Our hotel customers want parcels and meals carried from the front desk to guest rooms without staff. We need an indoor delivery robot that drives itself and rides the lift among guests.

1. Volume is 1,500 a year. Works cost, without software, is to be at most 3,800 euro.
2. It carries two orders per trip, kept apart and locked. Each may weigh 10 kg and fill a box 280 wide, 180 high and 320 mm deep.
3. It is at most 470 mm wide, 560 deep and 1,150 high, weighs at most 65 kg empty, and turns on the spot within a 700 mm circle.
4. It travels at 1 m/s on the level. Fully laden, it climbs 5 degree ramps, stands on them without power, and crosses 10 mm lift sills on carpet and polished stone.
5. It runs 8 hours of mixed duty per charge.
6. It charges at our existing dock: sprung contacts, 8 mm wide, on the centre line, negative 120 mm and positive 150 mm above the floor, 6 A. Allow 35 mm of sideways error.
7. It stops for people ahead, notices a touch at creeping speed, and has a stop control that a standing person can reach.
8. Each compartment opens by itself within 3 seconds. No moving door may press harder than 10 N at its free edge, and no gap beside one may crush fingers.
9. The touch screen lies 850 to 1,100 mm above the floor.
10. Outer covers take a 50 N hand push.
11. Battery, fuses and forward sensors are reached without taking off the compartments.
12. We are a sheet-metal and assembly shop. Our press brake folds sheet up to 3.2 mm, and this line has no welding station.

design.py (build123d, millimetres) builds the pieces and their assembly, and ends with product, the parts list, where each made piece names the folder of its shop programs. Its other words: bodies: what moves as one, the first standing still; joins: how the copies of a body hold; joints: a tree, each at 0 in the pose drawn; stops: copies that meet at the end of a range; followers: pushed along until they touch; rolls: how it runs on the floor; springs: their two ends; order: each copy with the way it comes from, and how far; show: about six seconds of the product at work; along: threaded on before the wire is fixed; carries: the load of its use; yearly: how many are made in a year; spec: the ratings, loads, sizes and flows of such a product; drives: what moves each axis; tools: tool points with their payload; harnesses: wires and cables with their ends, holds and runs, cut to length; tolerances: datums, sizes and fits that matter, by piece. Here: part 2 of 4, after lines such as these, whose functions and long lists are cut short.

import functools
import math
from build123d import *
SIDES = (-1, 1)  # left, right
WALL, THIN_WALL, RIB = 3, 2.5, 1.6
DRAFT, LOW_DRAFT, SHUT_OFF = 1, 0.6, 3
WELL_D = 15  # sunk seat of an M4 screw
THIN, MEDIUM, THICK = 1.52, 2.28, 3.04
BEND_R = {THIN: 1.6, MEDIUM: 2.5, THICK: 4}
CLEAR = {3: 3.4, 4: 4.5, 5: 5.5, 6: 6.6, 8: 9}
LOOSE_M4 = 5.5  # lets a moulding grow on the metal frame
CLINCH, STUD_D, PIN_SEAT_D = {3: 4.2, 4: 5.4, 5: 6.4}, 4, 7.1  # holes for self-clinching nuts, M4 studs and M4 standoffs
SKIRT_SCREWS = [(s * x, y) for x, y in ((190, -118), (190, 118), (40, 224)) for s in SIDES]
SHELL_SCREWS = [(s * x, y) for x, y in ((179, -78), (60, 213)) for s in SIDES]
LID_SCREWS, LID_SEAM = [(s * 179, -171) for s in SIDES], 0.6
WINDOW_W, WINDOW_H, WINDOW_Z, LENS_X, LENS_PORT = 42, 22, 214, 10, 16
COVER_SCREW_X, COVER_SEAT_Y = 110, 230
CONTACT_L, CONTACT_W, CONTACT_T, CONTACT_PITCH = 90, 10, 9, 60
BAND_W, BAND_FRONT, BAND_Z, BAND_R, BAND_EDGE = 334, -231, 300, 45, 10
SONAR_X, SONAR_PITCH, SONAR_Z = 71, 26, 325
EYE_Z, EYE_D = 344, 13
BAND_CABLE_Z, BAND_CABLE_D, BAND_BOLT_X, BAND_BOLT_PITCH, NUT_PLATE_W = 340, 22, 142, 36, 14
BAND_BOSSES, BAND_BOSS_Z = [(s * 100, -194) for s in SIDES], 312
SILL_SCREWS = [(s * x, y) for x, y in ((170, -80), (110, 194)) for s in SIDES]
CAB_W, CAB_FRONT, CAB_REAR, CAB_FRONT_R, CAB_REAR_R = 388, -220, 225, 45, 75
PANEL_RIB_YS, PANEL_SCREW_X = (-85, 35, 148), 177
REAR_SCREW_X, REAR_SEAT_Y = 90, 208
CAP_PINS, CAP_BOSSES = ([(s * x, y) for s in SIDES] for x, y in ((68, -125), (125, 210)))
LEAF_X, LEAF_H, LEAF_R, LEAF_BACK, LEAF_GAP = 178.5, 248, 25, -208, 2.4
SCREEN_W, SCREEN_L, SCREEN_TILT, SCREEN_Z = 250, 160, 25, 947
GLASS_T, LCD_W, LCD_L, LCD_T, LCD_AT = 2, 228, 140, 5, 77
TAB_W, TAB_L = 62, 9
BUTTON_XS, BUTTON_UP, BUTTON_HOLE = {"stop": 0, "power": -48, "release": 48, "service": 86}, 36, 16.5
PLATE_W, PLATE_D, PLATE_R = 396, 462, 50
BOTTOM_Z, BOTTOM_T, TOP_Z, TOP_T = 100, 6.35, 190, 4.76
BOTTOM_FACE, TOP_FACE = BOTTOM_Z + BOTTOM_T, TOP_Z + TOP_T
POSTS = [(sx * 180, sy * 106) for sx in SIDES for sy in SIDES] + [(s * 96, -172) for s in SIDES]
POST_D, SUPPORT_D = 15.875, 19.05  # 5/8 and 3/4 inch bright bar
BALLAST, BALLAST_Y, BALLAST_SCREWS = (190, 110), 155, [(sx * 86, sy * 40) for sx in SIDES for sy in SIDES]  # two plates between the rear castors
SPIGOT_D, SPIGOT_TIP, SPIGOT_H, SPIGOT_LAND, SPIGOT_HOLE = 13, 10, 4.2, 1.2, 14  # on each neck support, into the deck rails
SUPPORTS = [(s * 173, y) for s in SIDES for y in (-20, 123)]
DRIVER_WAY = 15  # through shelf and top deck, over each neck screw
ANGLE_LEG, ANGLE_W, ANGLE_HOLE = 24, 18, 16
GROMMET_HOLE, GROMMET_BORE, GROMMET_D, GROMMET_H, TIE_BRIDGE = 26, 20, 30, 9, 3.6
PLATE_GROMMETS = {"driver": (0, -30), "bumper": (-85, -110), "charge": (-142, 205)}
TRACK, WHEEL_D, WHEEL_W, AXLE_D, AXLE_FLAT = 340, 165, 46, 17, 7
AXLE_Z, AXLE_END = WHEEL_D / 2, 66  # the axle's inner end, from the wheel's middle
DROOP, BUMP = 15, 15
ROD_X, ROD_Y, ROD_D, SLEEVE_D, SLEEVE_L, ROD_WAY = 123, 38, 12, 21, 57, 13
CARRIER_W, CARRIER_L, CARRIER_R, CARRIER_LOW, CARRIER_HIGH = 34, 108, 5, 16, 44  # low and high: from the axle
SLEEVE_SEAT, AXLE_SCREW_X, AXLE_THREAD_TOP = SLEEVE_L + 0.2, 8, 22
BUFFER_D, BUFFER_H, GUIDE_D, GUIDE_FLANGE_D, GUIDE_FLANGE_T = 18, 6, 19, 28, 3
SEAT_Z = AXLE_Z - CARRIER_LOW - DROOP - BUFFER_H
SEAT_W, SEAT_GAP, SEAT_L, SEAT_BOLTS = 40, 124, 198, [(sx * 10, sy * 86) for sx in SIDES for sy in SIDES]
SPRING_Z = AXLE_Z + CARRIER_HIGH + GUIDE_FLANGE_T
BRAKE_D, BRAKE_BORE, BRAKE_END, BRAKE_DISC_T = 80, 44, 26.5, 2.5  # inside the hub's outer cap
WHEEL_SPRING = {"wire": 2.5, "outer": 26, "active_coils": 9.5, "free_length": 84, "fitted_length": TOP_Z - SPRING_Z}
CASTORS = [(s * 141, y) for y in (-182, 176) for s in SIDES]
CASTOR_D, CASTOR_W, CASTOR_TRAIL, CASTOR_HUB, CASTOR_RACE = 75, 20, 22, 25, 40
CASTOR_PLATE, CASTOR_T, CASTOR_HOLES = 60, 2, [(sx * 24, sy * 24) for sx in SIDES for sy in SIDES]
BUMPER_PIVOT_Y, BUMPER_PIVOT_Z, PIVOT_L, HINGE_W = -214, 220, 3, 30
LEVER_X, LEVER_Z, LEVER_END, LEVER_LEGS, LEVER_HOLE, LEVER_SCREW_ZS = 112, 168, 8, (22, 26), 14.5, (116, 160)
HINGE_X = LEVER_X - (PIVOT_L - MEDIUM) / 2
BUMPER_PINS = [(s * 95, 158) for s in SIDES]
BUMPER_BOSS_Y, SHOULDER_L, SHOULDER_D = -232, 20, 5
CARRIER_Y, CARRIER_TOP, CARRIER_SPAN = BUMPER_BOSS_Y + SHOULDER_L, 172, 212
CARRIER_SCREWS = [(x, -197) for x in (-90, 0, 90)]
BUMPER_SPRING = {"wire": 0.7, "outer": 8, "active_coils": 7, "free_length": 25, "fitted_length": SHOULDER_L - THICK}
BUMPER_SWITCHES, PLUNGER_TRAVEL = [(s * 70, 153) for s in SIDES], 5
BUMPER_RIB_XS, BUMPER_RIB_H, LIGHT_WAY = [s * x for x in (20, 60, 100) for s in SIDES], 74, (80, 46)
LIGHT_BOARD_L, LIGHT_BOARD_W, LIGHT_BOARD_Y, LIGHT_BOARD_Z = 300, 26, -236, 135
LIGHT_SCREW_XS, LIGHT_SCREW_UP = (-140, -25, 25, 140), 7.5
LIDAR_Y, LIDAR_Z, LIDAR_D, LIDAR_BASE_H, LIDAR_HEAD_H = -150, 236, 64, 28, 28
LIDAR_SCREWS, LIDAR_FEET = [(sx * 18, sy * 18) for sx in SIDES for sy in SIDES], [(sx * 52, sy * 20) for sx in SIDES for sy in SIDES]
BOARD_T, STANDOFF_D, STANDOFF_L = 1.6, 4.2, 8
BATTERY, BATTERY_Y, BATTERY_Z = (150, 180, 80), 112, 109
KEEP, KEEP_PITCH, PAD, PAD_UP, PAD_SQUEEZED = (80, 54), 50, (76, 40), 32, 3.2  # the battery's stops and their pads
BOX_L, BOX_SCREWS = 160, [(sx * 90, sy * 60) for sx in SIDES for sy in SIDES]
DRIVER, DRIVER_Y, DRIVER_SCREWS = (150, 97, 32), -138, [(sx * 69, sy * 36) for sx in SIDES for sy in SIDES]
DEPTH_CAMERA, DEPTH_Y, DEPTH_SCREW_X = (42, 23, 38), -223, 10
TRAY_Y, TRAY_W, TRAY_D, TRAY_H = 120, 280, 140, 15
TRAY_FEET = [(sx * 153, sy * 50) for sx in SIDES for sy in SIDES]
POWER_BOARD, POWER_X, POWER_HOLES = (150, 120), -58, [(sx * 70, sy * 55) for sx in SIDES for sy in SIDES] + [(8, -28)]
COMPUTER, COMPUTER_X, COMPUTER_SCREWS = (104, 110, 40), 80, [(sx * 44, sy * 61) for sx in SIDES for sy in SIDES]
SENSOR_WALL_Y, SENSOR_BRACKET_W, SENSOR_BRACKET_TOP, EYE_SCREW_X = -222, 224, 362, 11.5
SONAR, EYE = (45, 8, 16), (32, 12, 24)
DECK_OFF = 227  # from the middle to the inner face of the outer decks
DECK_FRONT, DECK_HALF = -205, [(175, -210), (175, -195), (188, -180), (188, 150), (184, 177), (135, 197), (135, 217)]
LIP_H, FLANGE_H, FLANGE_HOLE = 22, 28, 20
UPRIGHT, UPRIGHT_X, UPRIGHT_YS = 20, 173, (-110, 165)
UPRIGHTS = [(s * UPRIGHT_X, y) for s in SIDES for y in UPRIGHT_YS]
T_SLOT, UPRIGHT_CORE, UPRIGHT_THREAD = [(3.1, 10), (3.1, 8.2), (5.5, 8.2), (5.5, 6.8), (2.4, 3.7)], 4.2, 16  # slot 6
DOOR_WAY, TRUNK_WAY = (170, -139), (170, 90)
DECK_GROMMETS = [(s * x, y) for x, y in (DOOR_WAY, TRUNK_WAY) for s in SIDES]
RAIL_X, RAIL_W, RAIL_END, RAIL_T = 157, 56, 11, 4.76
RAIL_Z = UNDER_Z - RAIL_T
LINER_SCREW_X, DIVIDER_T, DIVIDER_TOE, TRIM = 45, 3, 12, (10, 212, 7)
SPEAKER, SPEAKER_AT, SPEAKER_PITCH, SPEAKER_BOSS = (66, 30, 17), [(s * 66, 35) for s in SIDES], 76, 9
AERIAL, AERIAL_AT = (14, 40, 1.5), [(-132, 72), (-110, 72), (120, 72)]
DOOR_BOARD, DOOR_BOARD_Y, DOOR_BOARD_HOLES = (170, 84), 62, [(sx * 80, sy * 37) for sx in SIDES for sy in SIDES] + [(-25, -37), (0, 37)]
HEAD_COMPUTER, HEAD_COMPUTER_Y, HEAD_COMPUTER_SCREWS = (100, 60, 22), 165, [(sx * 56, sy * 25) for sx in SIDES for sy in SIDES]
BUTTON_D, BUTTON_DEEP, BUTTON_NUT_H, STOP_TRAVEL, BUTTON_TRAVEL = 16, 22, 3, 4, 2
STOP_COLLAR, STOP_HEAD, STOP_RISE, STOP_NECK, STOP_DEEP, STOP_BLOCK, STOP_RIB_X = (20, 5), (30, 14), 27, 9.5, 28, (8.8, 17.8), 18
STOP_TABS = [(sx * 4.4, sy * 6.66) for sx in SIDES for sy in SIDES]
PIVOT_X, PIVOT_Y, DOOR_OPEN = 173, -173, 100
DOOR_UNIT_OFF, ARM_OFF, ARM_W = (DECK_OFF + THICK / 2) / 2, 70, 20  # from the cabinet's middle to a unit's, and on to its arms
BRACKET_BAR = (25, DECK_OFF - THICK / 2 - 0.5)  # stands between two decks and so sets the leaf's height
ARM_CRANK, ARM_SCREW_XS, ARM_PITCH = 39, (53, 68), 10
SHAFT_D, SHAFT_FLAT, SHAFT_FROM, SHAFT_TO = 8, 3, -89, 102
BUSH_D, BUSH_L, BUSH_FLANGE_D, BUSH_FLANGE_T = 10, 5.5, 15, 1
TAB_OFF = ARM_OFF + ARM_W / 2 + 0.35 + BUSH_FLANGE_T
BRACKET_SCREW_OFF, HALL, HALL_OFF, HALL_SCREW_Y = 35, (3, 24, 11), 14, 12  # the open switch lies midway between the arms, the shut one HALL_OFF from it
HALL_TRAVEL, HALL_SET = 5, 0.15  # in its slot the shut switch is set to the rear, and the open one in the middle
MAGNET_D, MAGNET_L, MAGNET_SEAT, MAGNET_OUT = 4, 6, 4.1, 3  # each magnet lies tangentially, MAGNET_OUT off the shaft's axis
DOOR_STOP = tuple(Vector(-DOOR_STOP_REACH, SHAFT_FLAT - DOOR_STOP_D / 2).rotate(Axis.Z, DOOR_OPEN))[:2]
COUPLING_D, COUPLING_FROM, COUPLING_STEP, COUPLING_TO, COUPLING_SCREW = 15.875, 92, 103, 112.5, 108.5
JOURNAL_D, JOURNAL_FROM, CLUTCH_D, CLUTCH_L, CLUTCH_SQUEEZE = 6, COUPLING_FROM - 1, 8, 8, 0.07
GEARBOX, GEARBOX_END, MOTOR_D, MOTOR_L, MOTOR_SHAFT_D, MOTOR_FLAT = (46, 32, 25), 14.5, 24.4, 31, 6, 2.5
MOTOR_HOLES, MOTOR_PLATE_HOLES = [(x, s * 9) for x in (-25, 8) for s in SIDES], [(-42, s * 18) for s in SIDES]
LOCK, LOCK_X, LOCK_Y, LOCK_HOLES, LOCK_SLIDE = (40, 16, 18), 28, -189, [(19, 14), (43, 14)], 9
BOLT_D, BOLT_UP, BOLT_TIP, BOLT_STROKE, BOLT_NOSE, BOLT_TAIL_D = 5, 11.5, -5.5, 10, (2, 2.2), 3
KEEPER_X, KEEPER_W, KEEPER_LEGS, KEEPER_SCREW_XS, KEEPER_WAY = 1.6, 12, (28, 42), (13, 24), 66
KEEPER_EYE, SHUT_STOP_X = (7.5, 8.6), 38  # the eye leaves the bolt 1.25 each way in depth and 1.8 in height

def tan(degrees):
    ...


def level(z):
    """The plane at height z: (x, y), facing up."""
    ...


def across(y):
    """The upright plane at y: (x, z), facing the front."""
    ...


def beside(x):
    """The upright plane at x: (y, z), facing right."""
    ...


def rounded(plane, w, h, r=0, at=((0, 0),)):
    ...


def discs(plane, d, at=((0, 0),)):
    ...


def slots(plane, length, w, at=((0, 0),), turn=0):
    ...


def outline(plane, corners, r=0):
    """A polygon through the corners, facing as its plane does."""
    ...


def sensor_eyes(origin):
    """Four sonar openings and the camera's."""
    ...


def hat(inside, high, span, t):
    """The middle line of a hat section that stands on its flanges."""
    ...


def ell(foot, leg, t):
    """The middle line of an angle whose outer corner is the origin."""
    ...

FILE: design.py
# Each folded piece: the plane of its section, its thickness, and the corners of its middle line
FOLDS = {
    "seat": (Plane.YZ, THICK, hat(SEAT_GAP, SEAT_Z - THICK - BOTTOM_Z, SEAT_L, THICK)),
    "battery box": (Plane.XZ, THIN, hat(BATTERY[0] + 2, BATTERY_Z - THIN - TOP_Z, BATTERY[0] + 48, THIN)),
    "lidar mount": (Plane.XZ, THIN, hat(LIDAR_D + 10, LIDAR_Z - TOP_FACE, LIDAR_D + 58, THIN)),
    "tray": (Plane.XZ, THIN, hat(TRAY_W, TRAY_H, TRAY_W + 42, THIN)),
    "bumper carrier": (Plane.YZ, THICK, [(23, THICK / 2), (-THICK / 2, THICK / 2), (-THICK / 2, CARRIER_TOP - BOTTOM_FACE)]),
    "sensor bracket": (Plane.YZ, THIN, [(36, THIN / 2), (THIN / 2, THIN / 2), (THIN / 2, SENSOR_BRACKET_TOP - BAND_BOSS_Z)]),
    "angle": (Plane.XZ, THICK, ell(ANGLE_LEG, ANGLE_LEG, THICK)),
    "battery stop": (Plane.XZ, THICK, ell(ANGLE_LEG, KEEP[1], THICK)),
    "bumper hinge": (Plane.XZ, THICK, ell(ANGLE_LEG, BUMPER_PIVOT_Z + LEVER_END - TOP_FACE, THICK)),
    "bumper arm": (Plane.XY, MEDIUM, ell(*LEVER_LEGS, MEDIUM)),
    "keeper": (Plane.XY, THIN, ell(*KEEPER_LEGS, THIN)),
    "bottom deck": (Plane.YZ, THICK, [(DECK_FRONT + THICK / 2, THICK - LIP_H), (DECK_FRONT + THICK / 2, THICK / 2), (REAR_SEAT_Y - THICK / 2, THICK / 2), (REAR_SEAT_Y - THICK / 2, THICK + FLANGE_H)]),
    "shelf": (Plane.YZ, THICK, [(DECK_FRONT, THICK / 2), (REAR_SEAT_Y - THICK / 2, THICK / 2), (REAR_SEAT_Y - THICK / 2, THICK + FLANGE_H)]),
    "top deck": (Plane.YZ, THICK, [(DECK_FRONT + THICK / 2, LIP_H), (DECK_FRONT + THICK / 2, THICK / 2), (DECK_HALF[-1][1], THICK / 2)]),
    "door bracket": (Plane.XZ, MEDIUM, [(x, s * (TAB_OFF + MEDIUM / 2)) for s in SIDES for x in (-9, (UPRIGHT + MEDIUM) / 2)[::-s]]),
    "hinge arm": (Plane.XY, THICK, [(5, SHAFT_FLAT + THICK / 2), (-ARM_CRANK, SHAFT_FLAT + THICK / 2), (-ARM_CRANK, LEAF_BACK - PIVOT_Y + THICK / 2), (-ARM_SCREW_XS[1] - 6, LEAF_BACK - PIVOT_Y + THICK / 2)]),
}


def folded(name, width):
    """A strip of that width with square bends, half to each side of its section's plane."""
    plane, t, line = FOLDS[name]
    points = [Vector(p) for p in line]
    ways = [(b - a).normalized() for a, b in zip(points, points[1:])]
    lefts = [Vector(-w.Y, w.X) * t / 2 for w in ways]
    shifts = [lefts[0], *(a + b for a, b in zip(lefts, lefts[1:])), lefts[-1]]
    corners = [p + s for p, s in zip(points, shifts)] + [p - s for p, s in zip(points, shifts)][::-1]
    with BuildSketch(plane) as section:
        add(outline(Plane.XY, [(c.X, c.Y) for c in corners]))
        for p, before, after in zip(points[1:], ways, ways[1:]):
            inward = (after - before) * t / 2
            fillet(section.vertices().sort_by_distance(p + inward)[0], BEND_R[t])
            fillet(section.vertices().sort_by_distance(p - inward)[0], BEND_R[t] + t)
    with BuildPart() as strip:
        extrude(section.sketch, width / 2, both=True)
    return strip.part


def shifted(points, x=0, y=0):
    return [(u + x, v + y) for u, v in points]


def pierced(plane, *patterns):
    """Round holes in a plate: (diameter, centres) for each size."""
    with BuildSketch(plane) as sketch:
        for d, centres in patterns:
            with Locations(*centres):
                Circle(d / 2)
    return sketch.sketch


def rod_places():
    return [(sx * ROD_X, sy * ROD_Y) for sx in SIDES for sy in SIDES]


def cover_feet():
    return [(s * COVER_SCREW_X, COVER_SEAT_Y - ANGLE_HOLE) for s in SIDES]


def battery_stop_y(s):
    return BATTERY_Y + s * (BATTERY[1] / 2 + PAD_SQUEEZED)


def battery_feet(ends=SIDES):
    return [(k * KEEP_PITCH / 2, battery_stop_y(s) + s * ANGLE_HOLE) for s in ends for k in SIDES]


def hinge_feet():
    return [(s * (HINGE_X - ANGLE_HOLE), BUMPER_PIVOT_Y + k * HINGE_W / 4) for s in SIDES for k in SIDES]


def make_bottom_plate():
    castors = [p for c in CASTORS for p in shifted(CASTOR_HOLES, *c)]
    seats = [p for s in SIDES for p in shifted(SEAT_BOLTS, s * ROD_X)]
    with BuildPart() as plate:
        with BuildSketch():
            RectangleRounded(PLATE_W, PLATE_D, PLATE_R)
            for reach, length in ((TRACK / 2 - WHEEL_W / 2 - 3, WHEEL_D + 11), (ROD_X - CARRIER_W / 2 - 5, CARRIER_L + 10), (52, 56)):  # wheel, carrier, motor lead
                with Locations(*[(s * PLATE_W / 2, 0) for s in SIDES]):
                    RectangleRounded(PLATE_W - 2 * reach, length, 6, mode=Mode.SUBTRACT)
        extrude(amount=BOTTOM_T)
        holes = pierced(level(0), (6, castors + seats + shifted(BALLAST_SCREWS, y=BALLAST_Y)), (CLEAR[6], POSTS), (CLEAR[5], CARRIER_SCREWS), (5, cover_feet() + battery_feet()), (4, SKIRT_SCREWS + shifted(DRIVER_SCREWS, y=DRIVER_Y)))
        extrude(holes, BOTTOM_T, mode=Mode.SUBTRACT)
    return plate.part


def make_ballast_plate():
    """Two under the bottom plate's rear keep the rear castors down when the spring brakes close."""
    with BuildPart() as plate:
        extrude(rounded(level(0), *BALLAST, 6), BOTTOM_T)
        extrude(discs(level(0), CLEAR[6], BALLAST_SCREWS), BOTTOM_T, mode=Mode.SUBTRACT)
    return plate.part


def make_top_plate():
    with BuildPart() as plate:
        extrude(rounded(level(0), PLATE_W, PLATE_D, PLATE_R), TOP_T)
        extrude(slots(level(0), 34, 14, [(s * KEEP_PITCH / 2, PLATE_D / 2) for s in SIDES], 90), TOP_T, mode=Mode.SUBTRACT)  # a driver reaches the battery's stop
        extrude(rounded(level(0), LEVER_LEGS[0] + 4, 2 * LEVER_LEGS[1] + 8, 3, [(s * (LEVER_X + LEVER_LEGS[0] / 2), -PLATE_D / 2) for s in SIDES]), TOP_T, mode=Mode.SUBTRACT)  # the bumper's arms
        holes = pierced(
            level(0), (CLEAR[6], POSTS), (CLEAR[6] + 0.4, rod_places()), (CLEAR[8], SUPPORTS), (GROMMET_HOLE, PLATE_GROMMETS.values()),
            (5, cover_feet() + hinge_feet() + shifted(BOX_SCREWS, y=BATTERY_Y)), (CLEAR[3], [(s * DEPTH_SCREW_X, DEPTH_Y) for s in SIDES]),
            (4, SHELL_SCREWS + LID_SCREWS + shifted(LIDAR_FEET, y=LIDAR_Y) + shifted(TRAY_FEET, y=TRAY_Y)))
        extrude(holes, TOP_T, mode=Mode.SUBTRACT)
    return plate.part


def make_suspension_seat():
    with BuildPart() as seat:
        add(folded("seat", SEAT_W))
        extrude(discs(level(0), CLEAR[6] + 0.4, SEAT_BOLTS + [(0, s * ROD_Y) for s in SIDES]), -BOTTOM_Z, mode=Mode.SUBTRACT)
    return seat.part


def make_battery_box():
    with BuildPart() as box:
        add(folded("battery box", BOX_L))
        extrude(slots(level(0), 8, CLEAR[5], BOX_SCREWS), -THIN, mode=Mode.SUBTRACT)
    return box.part


def make_lidar_mount():
    with BuildPart() as mount:
        add(folded("lidar mount", LIDAR_D - 4))
        extrude(pierced(level(0), (CLEAR[3], LIDAR_SCREWS), (LOOSE_M4, LIDAR_FEET)), LIDAR_Z, mode=Mode.SUBTRACT)
    return mount.part


def make_electronics_tray():
    with BuildPart() as tray:
        add(folded("tray", TRAY_D))
        holes = pierced(level(0), (LOOSE_M4, TRAY_FEET), (STANDOFF_D, shifted(POWER_HOLES, POWER_X)), (CLINCH[4], shifted(COMPUTER_SCREWS, COMPUTER_X)))
        extrude(holes, TRAY_H, mode=Mode.SUBTRACT)
    return tray.part


def make_bumper_carrier():
    with BuildPart() as carrier:
        add(folded("bumper carrier", CARRIER_SPAN))
        extrude(discs(level(0), CLINCH[5], shifted(CARRIER_SCREWS, y=-CARRIER_Y)), THICK, mode=Mode.SUBTRACT)
        extrude(rounded(across(0), LIGHT_WAY[0], 2 * LIGHT_WAY[1], 8, [(0, CARRIER_TOP - BOTTOM_FACE)]), THICK, mode=Mode.SUBTRACT)  # fingers reach the light board's plug
        patterns = ((SHOULDER_D + 1.2, BUMPER_PINS), (BUTTON_HOLE, BUMPER_SWITCHES))
        extrude(pierced(across(0), *((d, shifted(at, y=-BOTTOM_FACE)) for d, at in patterns)), THICK, mode=Mode.SUBTRACT)
    return carrier.part


def make_bumper_arm():
    """The right one; turned over, the left."""
    screws = [(LEVER_HOLE, s * (z - LEVER_Z)) for z in LEVER_SCREW_ZS for s in SIDES]
    pivots = [(BUMPER_PIVOT_Y - BUMPER_BOSS_Y, s * (BUMPER_PIVOT_Z - LEVER_Z)) for s in SIDES]
    with BuildPart() as arm:
        add(folded("bumper arm", 2 * (BUMPER_PIVOT_Z + LEVER_END - LEVER_Z)))
        extrude(discs(across(0), CLEAR[4] + 0.3, screws), -MEDIUM, mode=Mode.SUBTRACT)
        extrude(discs(beside(0), SHOULDER_D + 0.25, pivots), MEDIUM, mode=Mode.SUBTRACT)
    return arm.part


def make_bumper_hinge():
    with BuildPart() as hinge:
        add(folded("bumper hinge", HINGE_W))
        extrude(discs(level(0), CLEAR[5], [(ANGLE_HOLE, s * HINGE_W / 4) for s in SIDES]), THICK, mode=Mode.SUBTRACT)
        extrude(discs(beside(0), 4, [(0, BUMPER_PIVOT_Z - TOP_FACE)]), THICK, mode=Mode.SUBTRACT)
    return hinge.part


def make_battery_stop():
    with BuildPart() as stop:
        add(folded("battery stop", KEEP[0]))
        extrude(discs(level(0), CLEAR[5], [(ANGLE_HOLE, s * KEEP_PITCH / 2) for s in SIDES]), THICK, mode=Mode.SUBTRACT)
    return stop.part


def sensor_screws():
    return [(s * x, z) for x, z in ((SONAR_X, SONAR_Z), (EYE_SCREW_X, EYE_Z)) for s in SIDES]


def make_sensor_bracket():
    with BuildPart() as bracket:
        add(folded("sensor bracket", SENSOR_BRACKET_W))
        extrude(discs(level(0), CLEAR[3] + 0.4, shifted(BAND_BOSSES, y=-SENSOR_WALL_Y)), THIN, mode=Mode.SUBTRACT)
        extrude(pierced(across(0), (EYE_D, sensor_eyes(BAND_BOSS_Z)), (CLEAR[3], shifted(sensor_screws(), y=-BAND_BOSS_Z))), -THIN, mode=Mode.SUBTRACT)
    return bracket.part


def make_nut_plate():
    """Stays in the sensor band, so that the band comes off by four screws behind the service hatch and opens the sill from below."""
    with BuildPart() as plate:
        extrude(rounded(level(0), NUT_PLATE_W, BAND_BOLT_PITCH + NUT_PLATE_W, 3), THICK)
        extrude(discs(level(0), 4, [(0, s * BAND_BOLT_PITCH / 2) for s in SIDES]), THICK, mode=Mode.SUBTRACT)
    return plate.part


def make_angle_bracket():
    """The foot lies along x and is screwed down; the leg stands along z and takes a clinch nut."""
    with BuildPart() as angle:
        add(folded("angle", ANGLE_W))
        extrude(discs(level(0), CLEAR[5], [(ANGLE_HOLE, 0)]), THICK, mode=Mode.SUBTRACT)
        extrude(discs(beside(0), CLINCH[4], [(0, ANGLE_HOLE)]), THICK, mode=Mode.SUBTRACT)
    return angle.part


def deck(name):
    with BuildPart() as blank:
        add(folded(name, CAB_W))
        extrude(outline(level(0), DECK_HALF + [(-x, y) for x, y in DECK_HALF[::-1]], 2), 2 * FLANGE_H, both=True, mode=Mode.INTERSECT)
        extrude(discs(level(0), GROMMET_HOLE, DECK_GROMMETS), THICK, mode=Mode.SUBTRACT)
    return blank.part


def keeper_way(z, v):
    """The gap in a deck's front lip; z is the deck's face, v the way that the lip points."""
    return rounded(across(DECK_FRONT), KEEPER_WAY, LIP_H, 1.5, [(0, z + v * (BEND_R[THICK] + 0.2 + LIP_H / 2))])


def lock_studs(v):
    return [(v * x, LOCK_Y + y) for x, y in LOCK_HOLES]


def flange_holes():
    return pierced(across(REAR_SEAT_Y), *((d, [(s * x, THICK + FLANGE_HOLE) for s in SIDES]) for d, x in ((CLINCH[4], REAR_SCREW_X), (CLEAR[3] + 0.4, LINER_SCREW_X))))


def motor_studs():
    return [(s * (PIVOT_X + x), PIVOT_Y + y) for s in SIDES for x, y in MOTOR_PLATE_HOLES]


def drive_holes(v):
    """What both outer decks have for uprights, door motors and lock."""
    return (CLEAR[5], UPRIGHTS), (COUPLING_D + 3, [(s * PIVOT_X, PIVOT_Y) for s in SIDES]), (STUD_D, motor_studs() + lock_studs(v))


def make_bottom_deck():
    with BuildPart() as plate:
        add(deck("bottom deck"))
        extrude(pierced(level(0), *drive_holes(-1), (CLEAR[8], SUPPORTS), (CLINCH[4], SILL_SCREWS)), THICK, mode=Mode.SUBTRACT)
        extrude(keeper_way(0, -1), -THICK, mode=Mode.SUBTRACT)
        extrude(flange_holes(), THICK, mode=Mode.SUBTRACT)
    return plate.part


def make_deck_rail():
    """Carries the right uprights to the neck supports; turned over, the left ones."""
    front, rear = UPRIGHT_YS
    patterns = ((CLEAR[5], UPRIGHTS), (SPIGOT_HOLE, SUPPORTS), (WELL_D + 2, SILL_SCREWS[:2]))
    with BuildPart() as rail:
        extrude(rounded(level(0), RAIL_W, rear - front + 2 * RAIL_END, 5, [(RAIL_X, (front + rear) / 2)]), RAIL_T)
        extrude(pierced(level(0), *patterns), RAIL_T, mode=Mode.SUBTRACT)
        extrude(slots(level(0), GROMMET_D + 22, GROMMET_D + 2, shifted([TRUNK_WAY], 10)), RAIL_T, mode=Mode.SUBTRACT)
    return rail.part


def shelf_screws():
    return [(x, y - math.copysign(UPRIGHT / 2 + ANGLE_HOLE, y)) for x, y in UPRIGHTS]


def make_shelf():
    with BuildPart() as plate:
        add(deck("shelf"))
        for x, y in UPRIGHTS:  # close notches keep the uprights square
            more = 40 * (y > 0)
            extrude(rounded(level(0), 2 * UPRIGHT + 1, UPRIGHT + 0.25 + more, 1.5, [(x + math.copysign(UPRIGHT / 2, x), y + more / 2)]), THICK, mode=Mode.SUBTRACT)
        extrude(pierced(level(0), (LOOSE_M4, shelf_screws()), (DRIVER_WAY, SUPPORTS)), THICK, mode=Mode.SUBTRACT)
        extrude(flange_holes(), THICK, mode=Mode.SUBTRACT)
    return plate.part


def panel_screws():
    return [(s * PANEL_SCREW_X, y) for s in SIDES for y in PANEL_RIB_YS]


def roof_screws():
    return panel_screws() + shifted(HEAD_COMPUTER_SCREWS, y=HEAD_COMPUTER_Y)


def roof_angles():
    return [(s * REAR_SCREW_X, REAR_SEAT_Y - ANGLE_HOLE) for s in SIDES]


def make_top_deck():
    with BuildPart() as plate:
        add(deck("top deck"))
        extrude(rounded(level(0), 140, 36, 6, [(0, DECK_HALF[-1][1])]), THICK, mode=Mode.SUBTRACT)  # wires from the bays
        extrude(keeper_way(THICK, 1), -THICK, mode=Mode.SUBTRACT)
        holes = pierced(
            level(0), *drive_holes(1), (DRIVER_WAY, SUPPORTS), (CLINCH[4], roof_screws()), (CLEAR[3] + 0.4, CAP_BOSSES),
            (CLINCH[5], roof_angles()), (PIN_SEAT_D, CAP_PINS), (STANDOFF_D, shifted(DOOR_BOARD_HOLES, y=DOOR_BOARD_Y)))
        extrude(holes, THICK, mode=Mode.SUBTRACT)
    return plate.part


def make_door_bracket():
    """Origin on the door's axis; the web lies on the upright's outer face."""
    web, reach = beside(UPRIGHT / 2), UPRIGHT_YS[0] - PIVOT_Y
    with BuildPart() as bracket:
        add(folded("door bracket", 22))
        extrude(outline(web, [(0, -ARM_OFF), (reach + 9, -BRACKET_SCREW_OFF - 10), (reach + 9, BRACKET_SCREW_OFF + 10), (0, ARM_OFF)], 4), MEDIUM)
        extrude(rounded(web, *BRACKET_BAR, 2, [(reach + 3.5, 0)]), MEDIUM)
        for s in SIDES:  # ears for the screws that stop the open leaf
            extrude(rounded(level(s * TAB_OFF), 10, 16, 3, [(0, DOOR_STOP[1] + 4)]), s * MEDIUM)
            extrude(discs(level(s * TAB_OFF), 10.5, [DOOR_STOP]), s * MEDIUM)
        extrude(pierced(level(0), (BUSH_D, [(0, 0)]), (4.2, [DOOR_STOP])), DECK_OFF, both=True, mode=Mode.SUBTRACT)
        holes = pierced(web, (CLEAR[5], [(reach, s * BRACKET_SCREW_OFF) for s in SIDES]), (CLINCH[3], [(HALL_SCREW_Y, z) for z in (0, HALL_OFF)]))
        extrude(holes, MEDIUM, mode=Mode.SUBTRACT)
    return bracket.part


def make_hinge_arm():
    with BuildPart() as arm:
        add(folded("hinge arm", ARM_W))
        extrude(discs(across(SHAFT_FLAT), CLEAR[3], [(0, s * ARM_PITCH / 2) for s in SIDES]), -THICK, mode=Mode.SUBTRACT)
        extrude(discs(across(LEAF_BACK - PIVOT_Y), CLEAR[3], [(-x, 0) for x in ARM_SCREW_XS]), -THICK, mode=Mode.SUBTRACT)
    return arm.part


def make_lock_keeper():
    """Its tail bars the bolt while the leaf stands up to 25 ajar, well past the 15 at which the shut switch trips."""
    with BuildPart() as keeper:
        add(folded("keeper", KEEPER_W))
        fillet(keeper.edges().filter_by(Axis.X).group_by(Axis.Y)[-1], 4)
        extrude(discs(across(0), CLEAR[3], [(x - KEEPER_X, 0) for x in KEEPER_SCREW_XS]), -THIN, mode=Mode.SUBTRACT)
        extrude(rounded(beside(0), *KEEPER_EYE, BOLT_D / 2, [(LOCK_Y - LEAF_BACK, 0)]), THIN, mode=Mode.SUBTRACT)
    return keeper.part


def make_motor_plate():
    """The motor stands on z = 0, the deck lies on top."""
    half = [(GEARBOX_END, 15.5), (-28, 15.5), (-35, 24), (-49, 24)]
    with BuildPart() as plate:
        extrude(outline(level(0), half + [(x, -y) for x, y in half[::-1]], 3), THICK)
        extrude(pierced(level(0), (11, [(0, 0)]), (LOOSE_M4, MOTOR_PLATE_HOLES)), THICK, mode=Mode.SUBTRACT)  # the motor centres itself on the door's shaft
        with Locations(*[(x, y, THICK) for x, y in MOTOR_HOLES]):
            CounterSinkHole(CLEAR[3] / 2, 3.4, counter_sink_angle=90)
    return plate.part


# ---- Turned, milled and extruded pieces


def tube(d, bore, z0, z1, edge=0):
    with BuildPart() as piece:
        extrude(discs(level(z0), d), z1 - z0)
        if edge:
            chamfer(piece.edges().filter_by(GeomType.CIRCLE), edge)
        if bore:
            extrude(discs(level(z0), bore), z1 - z0, mode=Mode.SUBTRACT)
    return piece.part


def turned(profile):
    """A solid of revolution about z, from (radius, z) corners."""
    with BuildPart() as piece:
        revolve(outline(Plane.XZ, profile), Axis.Z)
    return piece.part


def tapped_ends(thread):
    """Core drill, depth of the thread and depth of the hole in a pillar's end."""
    return {6: (5, 14, 18), 8: (6.8, 20, 25)}[thread]


def pillar(d, length, thread, top=()):
    """top: the outside of its upper end as (radius, z), where that isn't a plain chamfer."""
    core, full, deep = tapped_ends(thread)
    bore, edge = [(0, deep + 0.3 * core), (core / 2, deep), (core / 2, full), (thread / 2, full), (thread / 2, 0)], [(d / 2 - 0.5, 0), (d / 2, 0.5)]
    far_edge, far_bore = ([(r, length - z) for r, z in corners[::-1]] for corners in (edge, bore))
    return turned([*bore, *edge, *(top or far_edge), *far_bore])


def make_chassis_post():
    return pillar(POST_D, TOP_Z - BOTTOM_FACE, 6)


def make_neck_support():
    """Its tapered spigot leads the cabinet's rail down onto the shoulder."""
    seat = RAIL_Z - TOP_FACE
    spigot = [(SUPPORT_D / 2, -0.3), (SUPPORT_D / 2 - 0.3, 0), (SPIGOT_D / 2, 0), (SPIGOT_D / 2, SPIGOT_LAND), (SPIGOT_TIP / 2, SPIGOT_H)]
    return pillar(SUPPORT_D, seat + SPIGOT_H, 8, shifted(spigot, y=seat))


def make_wheel_carrier():
    """Origin on the wheel's axis. Each ball bush stands on a shoulder, and the spring's guide shuts it in."""
    seats, screws = [(0, s * ROD_Y) for s in SIDES], [(s * AXLE_SCREW_X, 0) for s in SIDES]
    with BuildPart() as carrier:
        extrude(rounded(level(-CARRIER_LOW), CARRIER_W, CARRIER_L, CARRIER_R), CARRIER_LOW + CARRIER_HIGH)
        with Locations(*[(*p, CARRIER_HIGH) for p in seats]):
            CounterSinkHole(SLEEVE_D / 2, SLEEVE_D / 2 + 0.5, SLEEVE_SEAT, counter_sink_angle=90)
        extrude(discs(level(0), ROD_WAY, seats), -CARRIER_LOW, mode=Mode.SUBTRACT)
        with Locations(beside(CARRIER_W / 2)):
            CounterSinkHole(AXLE_D / 2, AXLE_D / 2 + 0.5, counter_sink_angle=90)
        extrude(discs(level(0), 8, screws), CARRIER_HIGH, mode=Mode.SUBTRACT)
        extrude(discs(level(AXLE_THREAD_TOP), CLEAR[8], screws), CARRIER_HIGH, mode=Mode.SUBTRACT)
    return carrier.part


def make_spring_guide():
    """The spring's seat; its tube meets the upper buffer at full bump."""
    high, bore = TOP_Z - BUFFER_H - BUMP - SPRING_Z + GUIDE_FLANGE_T, ROD_D / 2 + 0.2
    lean = high * tan(LOW_DRAFT)
    return turned([(bore + lean, 0), (GUIDE_FLANGE_D / 2, 0), (GUIDE_FLANGE_D / 2 - 0.1, GUIDE_FLANGE_T), (GUIDE_D / 2, GUIDE_FLANGE_T), (GUIDE_D / 2 - lean, high), (bore, high)])


def coil(spring):
    return tube(spring["outer"], spring["outer"] - 2 * spring["wire"], 0, spring["fitted_length"])


def make_wheel_spring():
    return coil(WHEEL_SPRING)

def make_bumper_spring():
    return coil(BUMPER_SPRING)


def contact_screws():
    """Two that hold the bar, and the terminal's between them."""
    return [(k * CONTACT_PITCH / 2, 0) for k in (-1, 0, 1)]


def make_charging_contact():
    with BuildPart() as bar:
        extrude(slots(level(0), CONTACT_L, CONTACT_W), CONTACT_T)
        chamfer(bar.edges().group_by(Axis.Z)[-1], 1)
        extrude(discs(level(0), 4, contact_screws()), CONTACT_T, mode=Mode.SUBTRACT)
    return bar.part


def upright_section():
    with BuildSketch() as section:
        RectangleRounded(UPRIGHT, UPRIGHT, 1.5)
        with PolarLocations(0, 4):
            Polygon(*T_SLOT[::-1], *[(-x, y) for x, y in T_SLOT], align=None, mode=Mode.SUBTRACT)
        Circle(UPRIGHT_CORE / 2, mode=Mode.SUBTRACT)
    return section.sketch


def make_upright():
    with BuildPart() as upright:
        extrude(upright_section(), DECK_OFF, both=True)
        for s in SIDES:
            extrude(discs(level(s * DECK_OFF), 5), -s * UPRIGHT_THREAD, mode=Mode.SUBTRACT)
    return upright.part


def shaft_flats():
    """Middle and length of each arm's flat."""
    return [(s * ARM_OFF, ARM_W + 0.6) for s in SIDES]


def make_door_shaft():
    with BuildPart() as shaft:
        add(tube(7.938, 0, SHAFT_FROM, JOURNAL_FROM, 0.5))  # 5/16 inch ground bar runs in 8 mm bushes
        add(tube(JOURNAL_D, 0, 0, SHAFT_TO, 0.5))  # the tolerance ring's seat, turned to h7
        for z, length in shaft_flats():
            extrude(rounded(across(SHAFT_FLAT), SHAFT_D, length, at=[(0, z)]), -SHAFT_D, mode=Mode.SUBTRACT)
        extrude(discs(across(0), 3, [(0, a * ARM_OFF + s * ARM_PITCH / 2) for a in SIDES for s in SIDES]), SHAFT_D, both=True, mode=Mode.SUBTRACT)
        # Round-bottomed grooves clock the magnets to the flats. Of the two shut grooves, a door uses the one that faces its bracket
        out = MAGNET_OUT + MAGNET_SEAT / 2
        for plane, grooves in ((across(0), [(s * out, s * HALL_OFF) for s in SIDES]), (beside(0), [(-out, 0)])):  # shut, open
            extrude(slots(plane, 2 * MAGNET_SEAT, MAGNET_SEAT, grooves), SHAFT_D, both=True, mode=Mode.SUBTRACT)
    return shaft.part


def make_coupling():
    """A tolerance ring in its wide bore grips the door's shaft, and slips before a pushed leaf harms the worm gear. Origin at that end."""
    with BuildPart() as sleeve:
        add(tube(COUPLING_D, MOTOR_SHAFT_D, 0, COUPLING_TO - COUPLING_FROM, 0.5))
        with Locations(Rot(180, 0, 0)):
            CounterSinkHole(CLUTCH_D / 2, CLUTCH_D / 2 + 0.5, COUPLING_STEP - COUPLING_FROM, counter_sink_angle=90)
        extrude(discs(beside(0), 4, [(0, COUPLING_SCREW - COUPLING_FROM)]), COUPLING_D, mode=Mode.SUBTRACT)  # set screw on the motor shaft's flat
    return sleeve.part


# ---- Circuit boards


def bare_board(size, holes):
    with BuildPart() as board:
        extrude(rounded(level(0), *size), BOARD_T)
        extrude(discs(level(0), 3.2, holes), BOARD_T, mode=Mode.SUBTRACT)
    return board.part


def make_power_board():
    return bare_board(POWER_BOARD, POWER_HOLES)


def make_door_board():
    return bare_board(DOOR_BOARD, DOOR_BOARD_HOLES)


def make_light_board():
    return bare_board((LIGHT_BOARD_L, LIGHT_BOARD_W), [(x, LIGHT_SCREW_UP) for x in LIGHT_SCREW_XS])


# ---- Hub motor: z points outward from the wheel's middle, x up


def make_hub_axle():
    shoulder = ROD_X + CARRIER_W / 2 - TRACK / 2
    with BuildPart() as axle:
        add([tube(AXLE_D - 0.03, 0, -AXLE_END, shoulder + 1, 0.5), tube(21, 0, shoulder, -WHEEL_W / 2), tube(AXLE_D, 0, -WHEEL_W / 2, 18)])
        extrude(discs(level(-AXLE_END), 8), AXLE_END - 8, mode=Mode.SUBTRACT)  # the leads' way
        extrude(rounded(beside(AXLE_FLAT), AXLE_D, 28, at=[(0, shoulder - CARRIER_W / 2)]), 3, mode=Mode.SUBTRACT)
    return axle.part


@functools.cache
def make_hub_stator():
    with BuildPart() as stator:
        with BuildSketch(level(-11)):
            Circle(56.5)
            Circle(34, mode=Mode.SUBTRACT)
            with PolarLocations(50, 27):
                Rectangle(18, 5, mode=Mode.SUBTRACT)
        extrude(amount=24)
        add(tube(70, AXLE_D, -3, 5))
    return stator.part


def make_hub_winding():
    with BuildPart() as winding:
        with BuildSketch(level(-11)):
            with PolarLocations(47.5, 27):
                Rectangle(11, 4.6)
        extrude(amount=24)
        add([tube(107, 83, -15, -11), tube(107, 83, 13, 17)])
    return winding.part


def make_hub_encoder():
    return tube(62, AXLE_D, -9.5, -7.9)


def make_hub_code_disc():
    return tube(50, 36, -13, -12)


def make_hub_magnets():
    return tube(120, 114, -11, 13)


def make_hub_shell():
    cap = BRAKE_D / 2 + 1
    outside = [(0, BRAKE_END + 3.5), (cap, BRAKE_END + 3.5), (cap + 5, 23), (66, 23), (66, -19)]
    return turned(outside + [(60, -19), (60, 19.5), (cap, 19.5), (cap, BRAKE_END), (21, BRAKE_END), (21, 8), (17.5, 8), (17.5, 18), (15, 18), (15, BRAKE_END), (0, BRAKE_END)])


def make_hub_brake():
    """Coil, springs and armature, on the stator's web: without current the springs clamp the disc"""
    bore, end = BRAKE_BORE / 2, BRAKE_END - BRAKE_DISC_T - 0.2
    return turned([(bore, 5), (33.5, 5), (33.5, 13.5), (BRAKE_D / 2, 13.5), (BRAKE_D / 2, end), (bore, end)])


def make_hub_brake_disc():
    return tube(BRAKE_D, BRAKE_BORE - 2, BRAKE_END - BRAKE_DISC_T, BRAKE_END)


def make_hub_cover():
    return turned([(17.5, -23), (66, -23), (66, -19), (22, -19), (22, -13), (17.5, -13)])


def make_hub_bearing_inner():
    return tube(22.8, AXLE_D, 0, 10)  # 6003-2RS without its balls


def make_hub_bearing_outer():
    return tube(35, 22.9, 0, 10)  # 6003-2RS without its balls


def make_tyre():
    with BuildPart() as tyre:
        Cylinder(WHEEL_D / 2, WHEEL_W)
        fillet(tyre.edges().filter_by(GeomType.CIRCLE), 8)
        Cylinder(66, WHEEL_W, mode=Mode.SUBTRACT)
        add([tube(WHEEL_D + 2, WHEEL_D - 4, z - 1, z + 1) for z in (-7, 7)], mode=Mode.SUBTRACT)
    return tyre.part


# ---- Castor: the plate's top at z = 0, the wheel trails at -x


def castor_axle():
    return Plane((-CASTOR_TRAIL, 0, CASTOR_D / 2 - BOTTOM_Z), (1, 0, 0), (0, 1, 0))


def make_castor_plate():
    with BuildPart() as plate:
        extrude(rounded(level(0), CASTOR_PLATE, CASTOR_PLATE, 5), -CASTOR_T)
        extrude(discs(level(0), CLEAR[6], CASTOR_HOLES), -CASTOR_T, mode=Mode.SUBTRACT)
        add(turned([(0, -2), (14.4, -2), (18.4, -5.9), (4, -5.9), (4, -12.1), (5.8, -12.1), (3.6, -14), (0, -14)]))  # upper race and king pin
    return plate.part


def make_castor_fork():
    top, axle = -10, castor_axle()
    with BuildPart() as fork:
        with BuildSketch(Plane.YZ):
            with Locations((0, top - BOTTOM_Z)):
                RectangleRounded(CASTOR_HUB + 2 * CASTOR_T, 2 * BOTTOM_Z, 5)
                RectangleRounded(CASTOR_HUB, 2 * BOTTOM_Z - 2 * CASTOR_T, 3, mode=Mode.SUBTRACT)
        extrude(amount=CASTOR_D, both=True)
        x, _, z = axle.origin
        extrude(outline(Plane.XZ, [(20, 0), (20, top - 8), (x + 5, z - 9), (x - 10, z - 9), (-20, 0)], 5), CASTOR_D, both=True, mode=Mode.INTERSECT)
        add(turned([(0, top), (CASTOR_RACE / 2, top), (18.4, -6), (0, -6)]))  # lower race
        extrude(discs(level(0), 8.2), -14, mode=Mode.SUBTRACT)
        extrude(discs(axle, 6), CASTOR_HUB / 2 + 1, both=True)
        for s in SIDES:
            with BuildSketch(axle.offset(s * (CASTOR_HUB / 2 + CASTOR_T))):
                RegularPolygon(5, 6, major_radius=False)
            extrude(amount=s * 3.5)
    return fork.part


def make_castor_wheel():
    axle = castor_axle()
    with BuildPart() as wheel:
        extrude(discs(axle, CASTOR_D), CASTOR_W / 2, both=True)
        fillet(wheel.edges().filter_by(GeomType.CIRCLE), 3)
        for s in SIDES:
            extrude(discs(axle.offset(s * CASTOR_W / 2), 42), -s * 5, mode=Mode.SUBTRACT)
        extrude(discs(axle, 15), CASTOR_HUB / 2 - 0.2, both=True)
        extrude(discs(axle, 6.2), CASTOR_HUB, both=True, mode=Mode.SUBTRACT)
    return wheel.part


# ---- Door drive: the gearbox's face at z = 0


def make_door_gearbox():
    with BuildPart() as gearbox:
        extrude(rounded(level(0), *GEARBOX[:2], 3, [(GEARBOX_END - GEARBOX[0] / 2, 0)]), -GEARBOX[2])
        extrude(discs(level(0), 10), 0.8)
        extrude(discs(level(0), MOTOR_SHAFT_D + 0.1), GEARBOX[2], both=True, mode=Mode.SUBTRACT)
        extrude(discs(level(0), 3, MOTOR_HOLES), -6, mode=Mode.SUBTRACT)
    return gearbox.part


def make_door_motor():
    back, mid = GEARBOX_END - GEARBOX[0] - MOTOR_L, -GEARBOX[2] / 2
    with BuildPart() as motor:
        extrude(discs(beside(back), MOTOR_D, [(0, mid)]), MOTOR_L)
        fillet(motor.faces().sort_by(Axis.X)[0].edges(), 1.5)
        extrude(rounded(beside(back), 10, 8, at=[(0, mid)]), -5)  # socket
        add(mouths("Door motor"), mode=Mode.SUBTRACT)
    return motor.part


def make_door_motor_shaft():
    with BuildPart() as shaft:
        add(tube(MOTOR_SHAFT_D - 0.02, 0, -GEARBOX[2], 14, 0.4))
        extrude(rounded(beside(MOTOR_FLAT), MOTOR_SHAFT_D, 22, at=[(0, 14)]), 1, mode=Mode.SUBTRACT)
    return shaft.part


def make_door_bush():
    with BuildPart() as bush:
        add([tube(BUSH_FLANGE_D, SHAFT_D, -BUSH_FLANGE_T, 0), tube(BUSH_D + 0.03, SHAFT_D, 0, BUSH_L - BUSH_FLANGE_T)])
    return bush.part


def make_hall_switch():
    """Origin under its slot's middle, on the bracket."""
    with BuildPart() as switch:
        extrude(rounded(level(0), HALL[2], HALL[1], 2, [(0, -4)]), HALL[0])
        extrude(rounded(level(0), HALL[2], 6, at=[(0, 9)]), 2 * HALL[0] + 1)  # socket
        extrude(slots(level(0), CLEAR[3] + HALL_TRAVEL, CLEAR[3], turn=90), HALL[0], mode=Mode.SUBTRACT)
        add(mouths("Hall switch"), mode=Mode.SUBTRACT)
    return switch.part


def make_door_lock():
    """Stands on z = 0; the leaves meet at x = 0."""
    with BuildPart() as lock:
        extrude(rounded(level(0), *LOCK[:2], 1, [(LOCK_X, 0)]), LOCK[2])
        extrude(rounded(level(0), LOCK[0] + 6, 20, 2, [(LOCK_X, 10)]), 2)
        extrude(slots(level(0), LOCK_SLIDE + CLEAR[4], CLEAR[4], shifted(LOCK_HOLES, -LOCK_SLIDE / 2)), 2, mode=Mode.SUBTRACT)
        extrude(discs(beside(0), BOLT_D + 0.1, [(0, BOLT_UP)]), LOCK_X + BOLT_STROKE, mode=Mode.SUBTRACT)
        extrude(discs(beside(LOCK_X), BOLT_TAIL_D + 0.2, [(0, BOLT_UP)]), LOCK[0], mode=Mode.SUBTRACT)
        add(mouths("Door lock"), mode=Mode.SUBTRACT)
    return lock.part


def make_lock_bolt():
    """A cone leads it into the keepers; the knob on its tail draws it by hand."""
    (tip, cone), r, tail, knob = BOLT_NOSE, BOLT_D / 2, BOLT_TAIL_D / 2, LOCK_X + LOCK[0] / 2
    profile = [(0, BOLT_TIP), (tip / 2, BOLT_TIP), (r, BOLT_TIP + cone), (r, LOCK_X), (tail, LOCK_X), (tail, knob), (r, knob), (r + 1.5, knob + 3), (r + 1.5, knob + 5), (0, knob + 5)]
    with BuildPart() as bolt:
        with Locations(Pos(0, 0, BOLT_UP) * beside(0).location):
            add(turned(profile))
    return bolt.part


# ---- Bought electrics

X, Y, Z = Vector(1, 0, 0), Vector(0, 1, 0), Vector(0, 0, 1)

# Width, height and depth of each kind of socket
MOUTHS = {
    "XT60": (13.8, 6.6, 8), "MR30": (11.9, 5.7, 6), "JST XH 4": (12.5, 5.9, 5), "RJ45": (11.9, 6.9, 13), "USB-A": (12.5, 5.1, 12), "USB-C": (8.4, 2.7, 6.5),
    **{f"JST PH {pins}": (2 * pins + 2, 4.7, 4.5) for pins in (2, 3, 4, 5, 7)},
}
DRIVER_BACK, HEAD_BACK, HEAD_SIDE = (DRIVER[1] - 1) / 2, (HEAD_COMPUTER[1] - 1) / 2, HEAD_COMPUTER[0] / 2

# Sockets and leads of each unit: kind, place, the way out and the way along the pins
SOCKETS = {
    "Hub axle": {"lead": ("lead", (0, 0, -AXLE_END), -Z, Y)},
    "Battery": {"outlet": ("XT60", (-58, BATTERY[1] / 2, 62), Y, Z), "status": ("JST PH 3", (-66, BATTERY[1] / 2, 34), Y, Z)},
    "Servo driver": {name: (by, (x, DRIVER_BACK, 14), Y, X) for name, by, x in (
        ("left phases", "MR30", -52), ("left sensors", "JST PH 7", -30), ("supply", "XT60", -9), ("bus", "JST PH 5", 11), ("right sensors", "JST PH 7", 30), ("right phases", "MR30", 52))},
    "Navigation computer": {
        **{name: ("USB-A", (x, -COMPUTER[1] / 2, 12), -Y, X) for name, x in (("lidar", -25), ("depth camera", 5))},
        **{name: (by, (x, -40, COMPUTER[2]), Z, X) for name, by, x in (("supply", "JST XH 4", -36), ("camera", "USB-A", -5), ("link", "RJ45", 32))}},
    "Display computer": {
        "supply": ("JST XH 4", (25, -HEAD_BACK, 13), -Y, X), "speakers": ("JST PH 4", (0, HEAD_BACK, 13), Y, X), "display": ("USB-C", (-HEAD_SIDE, -15, 13), -X, Y),
        "service": ("USB-C", (HEAD_SIDE, -15, 13), X, Y), "link": ("RJ45", (HEAD_SIDE, 6, 13), X, Y),
        **{f"aerial {k}": ("U.FL", (x, HEAD_BACK - 3, HEAD_COMPUTER[2]), Z, X) for k, x in enumerate((-36, -24, 30), 1)}},
    "Lidar base": {"data": ("USB-C", (0, LIDAR_D / 2, 10), Y, X)},
    "Depth camera": {"data": ("USB-C", (0, DEPTH_CAMERA[1] / 2, 12), Y, X)},
    "Front camera": {"data": ("lead", (0, 0, -EYE[1]), -Z, X)},
    "Sonar": {"data": ("JST PH 4", (12, 0, -SONAR[1]), -Z, X)},
    "Door motor": {"supply": ("JST PH 2", (GEARBOX_END - GEARBOX[0] - MOTOR_L - 5, 0, -GEARBOX[2] / 2), -X, Y)},
    "Door lock": {"supply": ("JST PH 4", (LOCK_X, LOCK[1] / 2, 12), Y, X)},
    "Hall switch": {"data": ("JST PH 3", (0, 12, HALL[0] + 0.5), Y, X)},
    "Bay lamp": {"supply": ("JST PH 2", (40, 0, 6), Z, X)},
    "Goods sensor": {"data": ("JST PH 3", (0, 0, 6), Z, Y)},
    "Speaker": {"lead": ("lead", (0, -SPEAKER[1] / 2, 4), -Y, X)},
    "Aerial": {"lead": ("lead", (0, 0, AERIAL[2]), Z, X)},
    "Display panel": {"data": ("USB-C", (-45, LCD_AT + 35, -LCD_T - 4.5), -X, Y)},
    "Service port": {"data": ("lead", (0, 0, -BUTTON_DEEP), -Z, X)},
    **{piece: {"contacts": ("JST PH 2", (0, 0, -BUTTON_DEEP), -Z, X)} for piece in ("Push button", "Release button", "Bumper switch")},
}


def mouths(piece):
    return [extrude(rounded(Plane(at, row, out), *MOUTHS[by][:2]), -MOUTHS[by][2], mode=Mode.PRIVATE) for by, at, out, row in SOCKETS[piece].values() if by in MOUTHS]


def make_lidar_base():
    with BuildPart() as base:
        add(tube(LIDAR_D, 0, 0, LIDAR_BASE_H, 1))
        extrude(rounded(level(4), 20, 10, 1, [(0, LIDAR_D / 2 - 5)]), 14)  # socket
        extrude(discs(level(LIDAR_BASE_H), 12), 10)
        extrude(discs(level(0), 3, LIDAR_SCREWS), 6, mode=Mode.SUBTRACT)
        add(mouths("Lidar base"), mode=Mode.SUBTRACT)
    return base.part


def make_lidar_rotor():
    low = LIDAR_BASE_H + 0.3
    with BuildPart() as rotor:
        extrude(discs(level(low), LIDAR_D - 4), LIDAR_HEAD_H)
        fillet(rotor.edges().group_by(Axis.Z)[-1], 4)
        extrude(discs(level(low), 12.1), 10, mode=Mode.SUBTRACT)
        extrude(discs(across(-25), 11, [(s * 7, low + 15) for s in SIDES]), 10, mode=Mode.SUBTRACT)  # sender and receiver
    return rotor.part


def case(size, r=3):
    """A unit's housing, standing on z = 0."""
    with BuildPart() as box:
        extrude(rounded(level(0), *size[:2], r), size[2])
    return box.part


def make_battery():
    with BuildPart() as pack:
        add(case(BATTERY, 0))
        fillet(pack.edges(), 3)
    return pack.part


def flanged_case(piece, size, screws):
    """A finned metal housing on a base plate with four M4 holes."""
    reach = screws[-1][0]
    with BuildPart() as unit:
        add([case((2 * reach + 12, size[1], 3)), case((2 * reach - 12, size[1] - 1, size[2]))])
        extrude(rounded(level(size[2]), 3, size[1] - 24, at=[(x, 0) for x in range(-35, 36, 7)]), -3, mode=Mode.SUBTRACT)
        extrude(discs(level(0), CLEAR[4], screws), 3, mode=Mode.SUBTRACT)
        add(mouths(piece), mode=Mode.SUBTRACT)
    return unit.part


def make_navigation_computer():
    with BuildPart() as unit:
        add([case(COMPUTER), case((COMPUTER[0], COMPUTER[1] + 24, 3))])
        extrude(rounded(level(COMPUTER[2]), 3, 70, at=[(x, 14) for x in range(-42, 43, 7)]), -6, mode=Mode.SUBTRACT)
        extrude(discs(level(0), CLEAR[4], COMPUTER_SCREWS), 3, mode=Mode.SUBTRACT)
        add(mouths("Navigation computer"), mode=Mode.SUBTRACT)
    return unit.part


def make_depth_camera():
    with BuildPart() as camera:
        add(case(DEPTH_CAMERA, 2))
        extrude(discs(across(-DEPTH_CAMERA[1] / 2), 11, [(s * LENS_X, WINDOW_Z - TOP_FACE) for s in SIDES]), -1.5, mode=Mode.SUBTRACT)
        extrude(discs(level(0), 3, [(s * DEPTH_SCREW_X, 0) for s in SIDES]), 6, mode=Mode.SUBTRACT)
        add(mouths("Depth camera"), mode=Mode.SUBTRACT)
    return camera.part


def sensor(size, eyes, screws):
    """A module behind the sensor bracket (z = 0), whose barrels look through the band along z."""
    reach = SENSOR_WALL_Y + THIN - BAND_FRONT - 1.2
    with BuildPart() as unit:
        extrude(rounded(level(0), size[0], size[2], 1.5), -size[1])
        extrude(discs(level(0), EYE_D - 0.8, [(x, 0) for x in eyes]), reach)
        extrude(discs(level(reach), EYE_D - 3, [(x, 0) for x in eyes]), -0.8, mode=Mode.SUBTRACT)
        extrude(discs(level(0), 3, [(x, 0) for x in screws]), -6, mode=Mode.SUBTRACT)
    return unit.part


def make_sonar():
    with BuildPart() as sonar:
        add(sensor(SONAR, [s * SONAR_PITCH / 2 for s in SIDES], [0]))
        add(mouths("Sonar"), mode=Mode.SUBTRACT)
    return sonar.part


def wall_unit(piece, size):
    """A lamp or sensor whose face fills an opening in a liner's back (z = 0, outside)"""
    with BuildPart() as unit:
        extrude(rounded(level(0), size[0] - 0.6, size[1] - 0.6, 2), -WALL)
        extrude(rounded(level(0), size[0] + 10, size[1] + 10, 2), 6)
        add(mouths(piece), mode=Mode.SUBTRACT)
    return unit.part


def make_speaker():
    with BuildPart() as speaker:
        extrude(rounded(level(1 - SPEAKER_BOSS), *SPEAKER[:2], 4), SPEAKER[2])
        extrude(slots(level(0), SPEAKER_PITCH + 9, 9), 2.5)
        extrude(discs(level(0), CLEAR[3], [(s * SPEAKER_PITCH / 2, 0) for s in SIDES]), 2.5, mode=Mode.SUBTRACT)
        extrude(slots(level(SPEAKER[2] + 1 - SPEAKER_BOSS), 40, 22), -2, mode=Mode.SUBTRACT)
    return speaker.part


def make_display_glass():
    with BuildPart() as glass:
        extrude(rounded(level(0), SCREEN_W - 3, SCREEN_L - 1, 6, [(0, SCREEN_L / 2)]), GLASS_T)
        extrude(rounded(level(0), TAB_W + 1, 2 * TAB_L + 1, 1, [(0, SCREEN_L)]), GLASS_T, mode=Mode.SUBTRACT)
    return glass.part


def make_display_panel():
    with BuildPart() as panel:
        extrude(rounded(level(0), LCD_W, LCD_L, 1, [(0, LCD_AT)]), -LCD_T)
        extrude(rounded(level(-LCD_T), 90, 40, 2, [(0, LCD_AT + 35)]), -8)  # controller
        add(mouths("Display panel"), mode=Mode.SUBTRACT)
    return panel.part


def make_button_body():
    """A 16 mm panel switch: the bezel seats on z = 0"""
    return turned([(0, -BUTTON_DEEP), (7, -BUTTON_DEEP), (7, -12), (BUTTON_D / 2, -12), (BUTTON_D / 2, 0), (9.5, 0), (8.5, 2), (6, 2), (6, -10), (0, -10)])


def switch_body(piece):
    with BuildPart() as body:
        add(make_button_body())
        add(mouths(piece), mode=Mode.SUBTRACT)
    return body.part


def button_stem(travel, rise):
    return tube(11.8, 0, travel - 10, rise, 0.5)


def make_stop_body():
    with BuildPart() as body:
        extrude(discs(level(0), STOP_COLLAR[0]), STOP_COLLAR[1])
        fillet(body.edges().group_by(Axis.Z)[-1], 1.2)
        extrude(discs(level(0), BUTTON_D), -STOP_NECK)
        extrude(discs(level(0), 13.4), STOP_COLLAR[1], mode=Mode.SUBTRACT)
    return body.part


def make_stop_head():
    d, high = STOP_HEAD
    with BuildPart() as head:
        extrude(discs(level(STOP_RISE), d), -high)
        fillet(head.edges().group_by(Axis.Z)[-1], high / 2)
        fillet(head.edges().group_by(Axis.Z)[0], 1.5)
        add(tube(13.1, 0, STOP_COLLAR[1] - 0.8, STOP_RISE - high))
        with BuildSketch(level(STOP_RISE)):  # arrows that show the way to turn
            for angle in (0, 120, 240):
                SlotArc(CenterArc((0, 0), 5.7, angle, 60), 1.05)
            with PolarLocations(5.7, 3):
                RegularPolygon(2.1, 3, rotation=30)
        extrude(amount=-0.7, mode=Mode.SUBTRACT)
    return head.part


def make_stop_nut():
    with BuildPart() as ring:
        with BuildSketch(level(-2)):
            Circle(STOP_COLLAR[0] / 2)
            Circle(BUTTON_D / 2, mode=Mode.SUBTRACT)
            with PolarLocations(STOP_COLLAR[0] / 2, 12):
                Circle(1, mode=Mode.SUBTRACT)
        extrude(amount=-4)
    return ring.part


def make_stop_contacts():
    w, length = STOP_BLOCK
    with BuildPart() as contacts:
        extrude(rounded(level(-STOP_NECK), STOP_COLLAR[0], STOP_COLLAR[0], 2), -6)
        extrude(rounded(level(-STOP_DEEP), w - 0.3, length, at=[(s * w / 2, 0) for s in SIDES]), STOP_DEEP - STOP_NECK - 6)
        extrude(rounded(level(-STOP_DEEP), 2.8, 0.5, at=STOP_TABS), -6)
    return contacts.part


def make_service_port():
    with BuildPart() as port:
        add([make_button_body(), tube(13, 0, -11, 2)])
        extrude(slots(level(2), 8.4, 2.7), -7, mode=Mode.SUBTRACT)  # USB-C
    return port.part


# ---- Small standard parts


def hexagon(z, flats):
    with BuildSketch(level(z)) as sketch:
        RegularPolygon(flats / 2, 6, major_radius=False)
    return sketch.sketch


def screw(d, length, head, key):
    """head: its outline as (radius, z), from the shank up."""
    top = head[-1][1]
    with BuildPart() as piece:
        add(turned([(0, -length), (0.38 * d, -length), (d / 2, 0.12 * d - length), *head, (0, top)]))
        extrude(hexagon(top, key), -0.4 * d, mode=Mode.SUBTRACT)
    return piece.part


def cap_screw(d, length):
    head, key = {3: (5.5, 2.5), 4: (7, 3), 5: (8.5, 4), 6: (10, 5), 8: (13, 6)}[d]  # ISO 4762
    return screw(d, length, [(d / 2, 0), (head / 2, 0), (head / 2, 0.9 * d), (0.45 * head, d)], key)


def button_screw(d, length):
    head, key = {3: (5.7, 2), 4: (7.6, 2.5), 5: (9.5, 3), 6: (10.5, 4)}[d]  # ISO 7380
    return screw(d, length, [(d / 2, 0), (head / 2, 0), (head / 2, 0.1 * d), (0.4 * head, 0.37 * d), (0.24 * head, 0.55 * d)], key)


def set_screw(d, length):
    return screw(d, length, [(d / 2, 0)], d / 2)  # ISO 4026


def make_countersunk_screw():
    return screw(3, 8, [(1.5, -1.86), (3.36, 0)], 2)  # ISO 10642


def shoulder_screw(length, threaded):
    return screw(4, length + threaded, [(2, -length), (SHOULDER_D / 2, -length), (SHOULDER_D / 2, 0), (4.5, 0), (4.5, 4)], 3)


def make_tapping_screw():
    with BuildPart() as piece:
        add(turned([(0, -9.5), (0.3, -9.5), (1.45, -7.2), (1.45, 0), (2.75, 0), (2.75, 1.4), (1.8, 2.4), (0, 2.4)]))
        for size in ((3, 0.7), (0.7, 3)):
            extrude(rounded(level(2.4), *size), -1.3, mode=Mode.SUBTRACT)
    return piece.part


def nut(d, flats, high):
    with BuildPart() as piece:
        extrude(hexagon(0, flats), high)
        extrude(discs(level(0), d), high, mode=Mode.SUBTRACT)
    return piece.part


def clinch_nut(d):
    body, high = {3: (6.3, 1.5), 4: (7.9, 2), 5: (8.7, 2)}[d]
    return turned([(d / 2, -0.9), (CLINCH[d] / 2, -0.9), (CLINCH[d] / 2, 0), (body / 2, 0), (body / 2, high), (d / 2, high)])


def make_stud():
    return turned([(0, 0), (STUD_D / 2, 0), (STUD_D / 2, 11.5), (STUD_D / 2 - 0.5, 12), (0, 12)])


def make_slot_nut():
    """z = 0 is the upright's face; the slot runs along x. A sprung ball presses on the slot's floor, so that the nut stays where it is put."""
    half, floor = [(2.9, -0.4), (2.9, -1.8), (5, -1.8), (5, -3.2), (3.4, -4.8)], T_SLOT[-1][1] - UPRIGHT / 2
    with BuildPart() as piece:
        extrude(outline(beside(-5), half + [(-y, z) for y, z in half[::-1]]), 15)
        with Locations((7, 0, floor + 1.47)):
            Sphere(1.5)
        extrude(discs(level(0), 5), -5, mode=Mode.SUBTRACT)
    return piece.part


def grommet(t):
    bore, groove, rim, lip = GROMMET_BORE / 2, GROMMET_HOLE / 2, GROMMET_D / 2, (GROMMET_H - t) / 2
    half = [(bore, 0), (bore + 1, -lip), (rim - 1, -lip), (rim, 0), (groove, 0)]
    return turned(half + [(r, t - z) for r, z in half[::-1]])
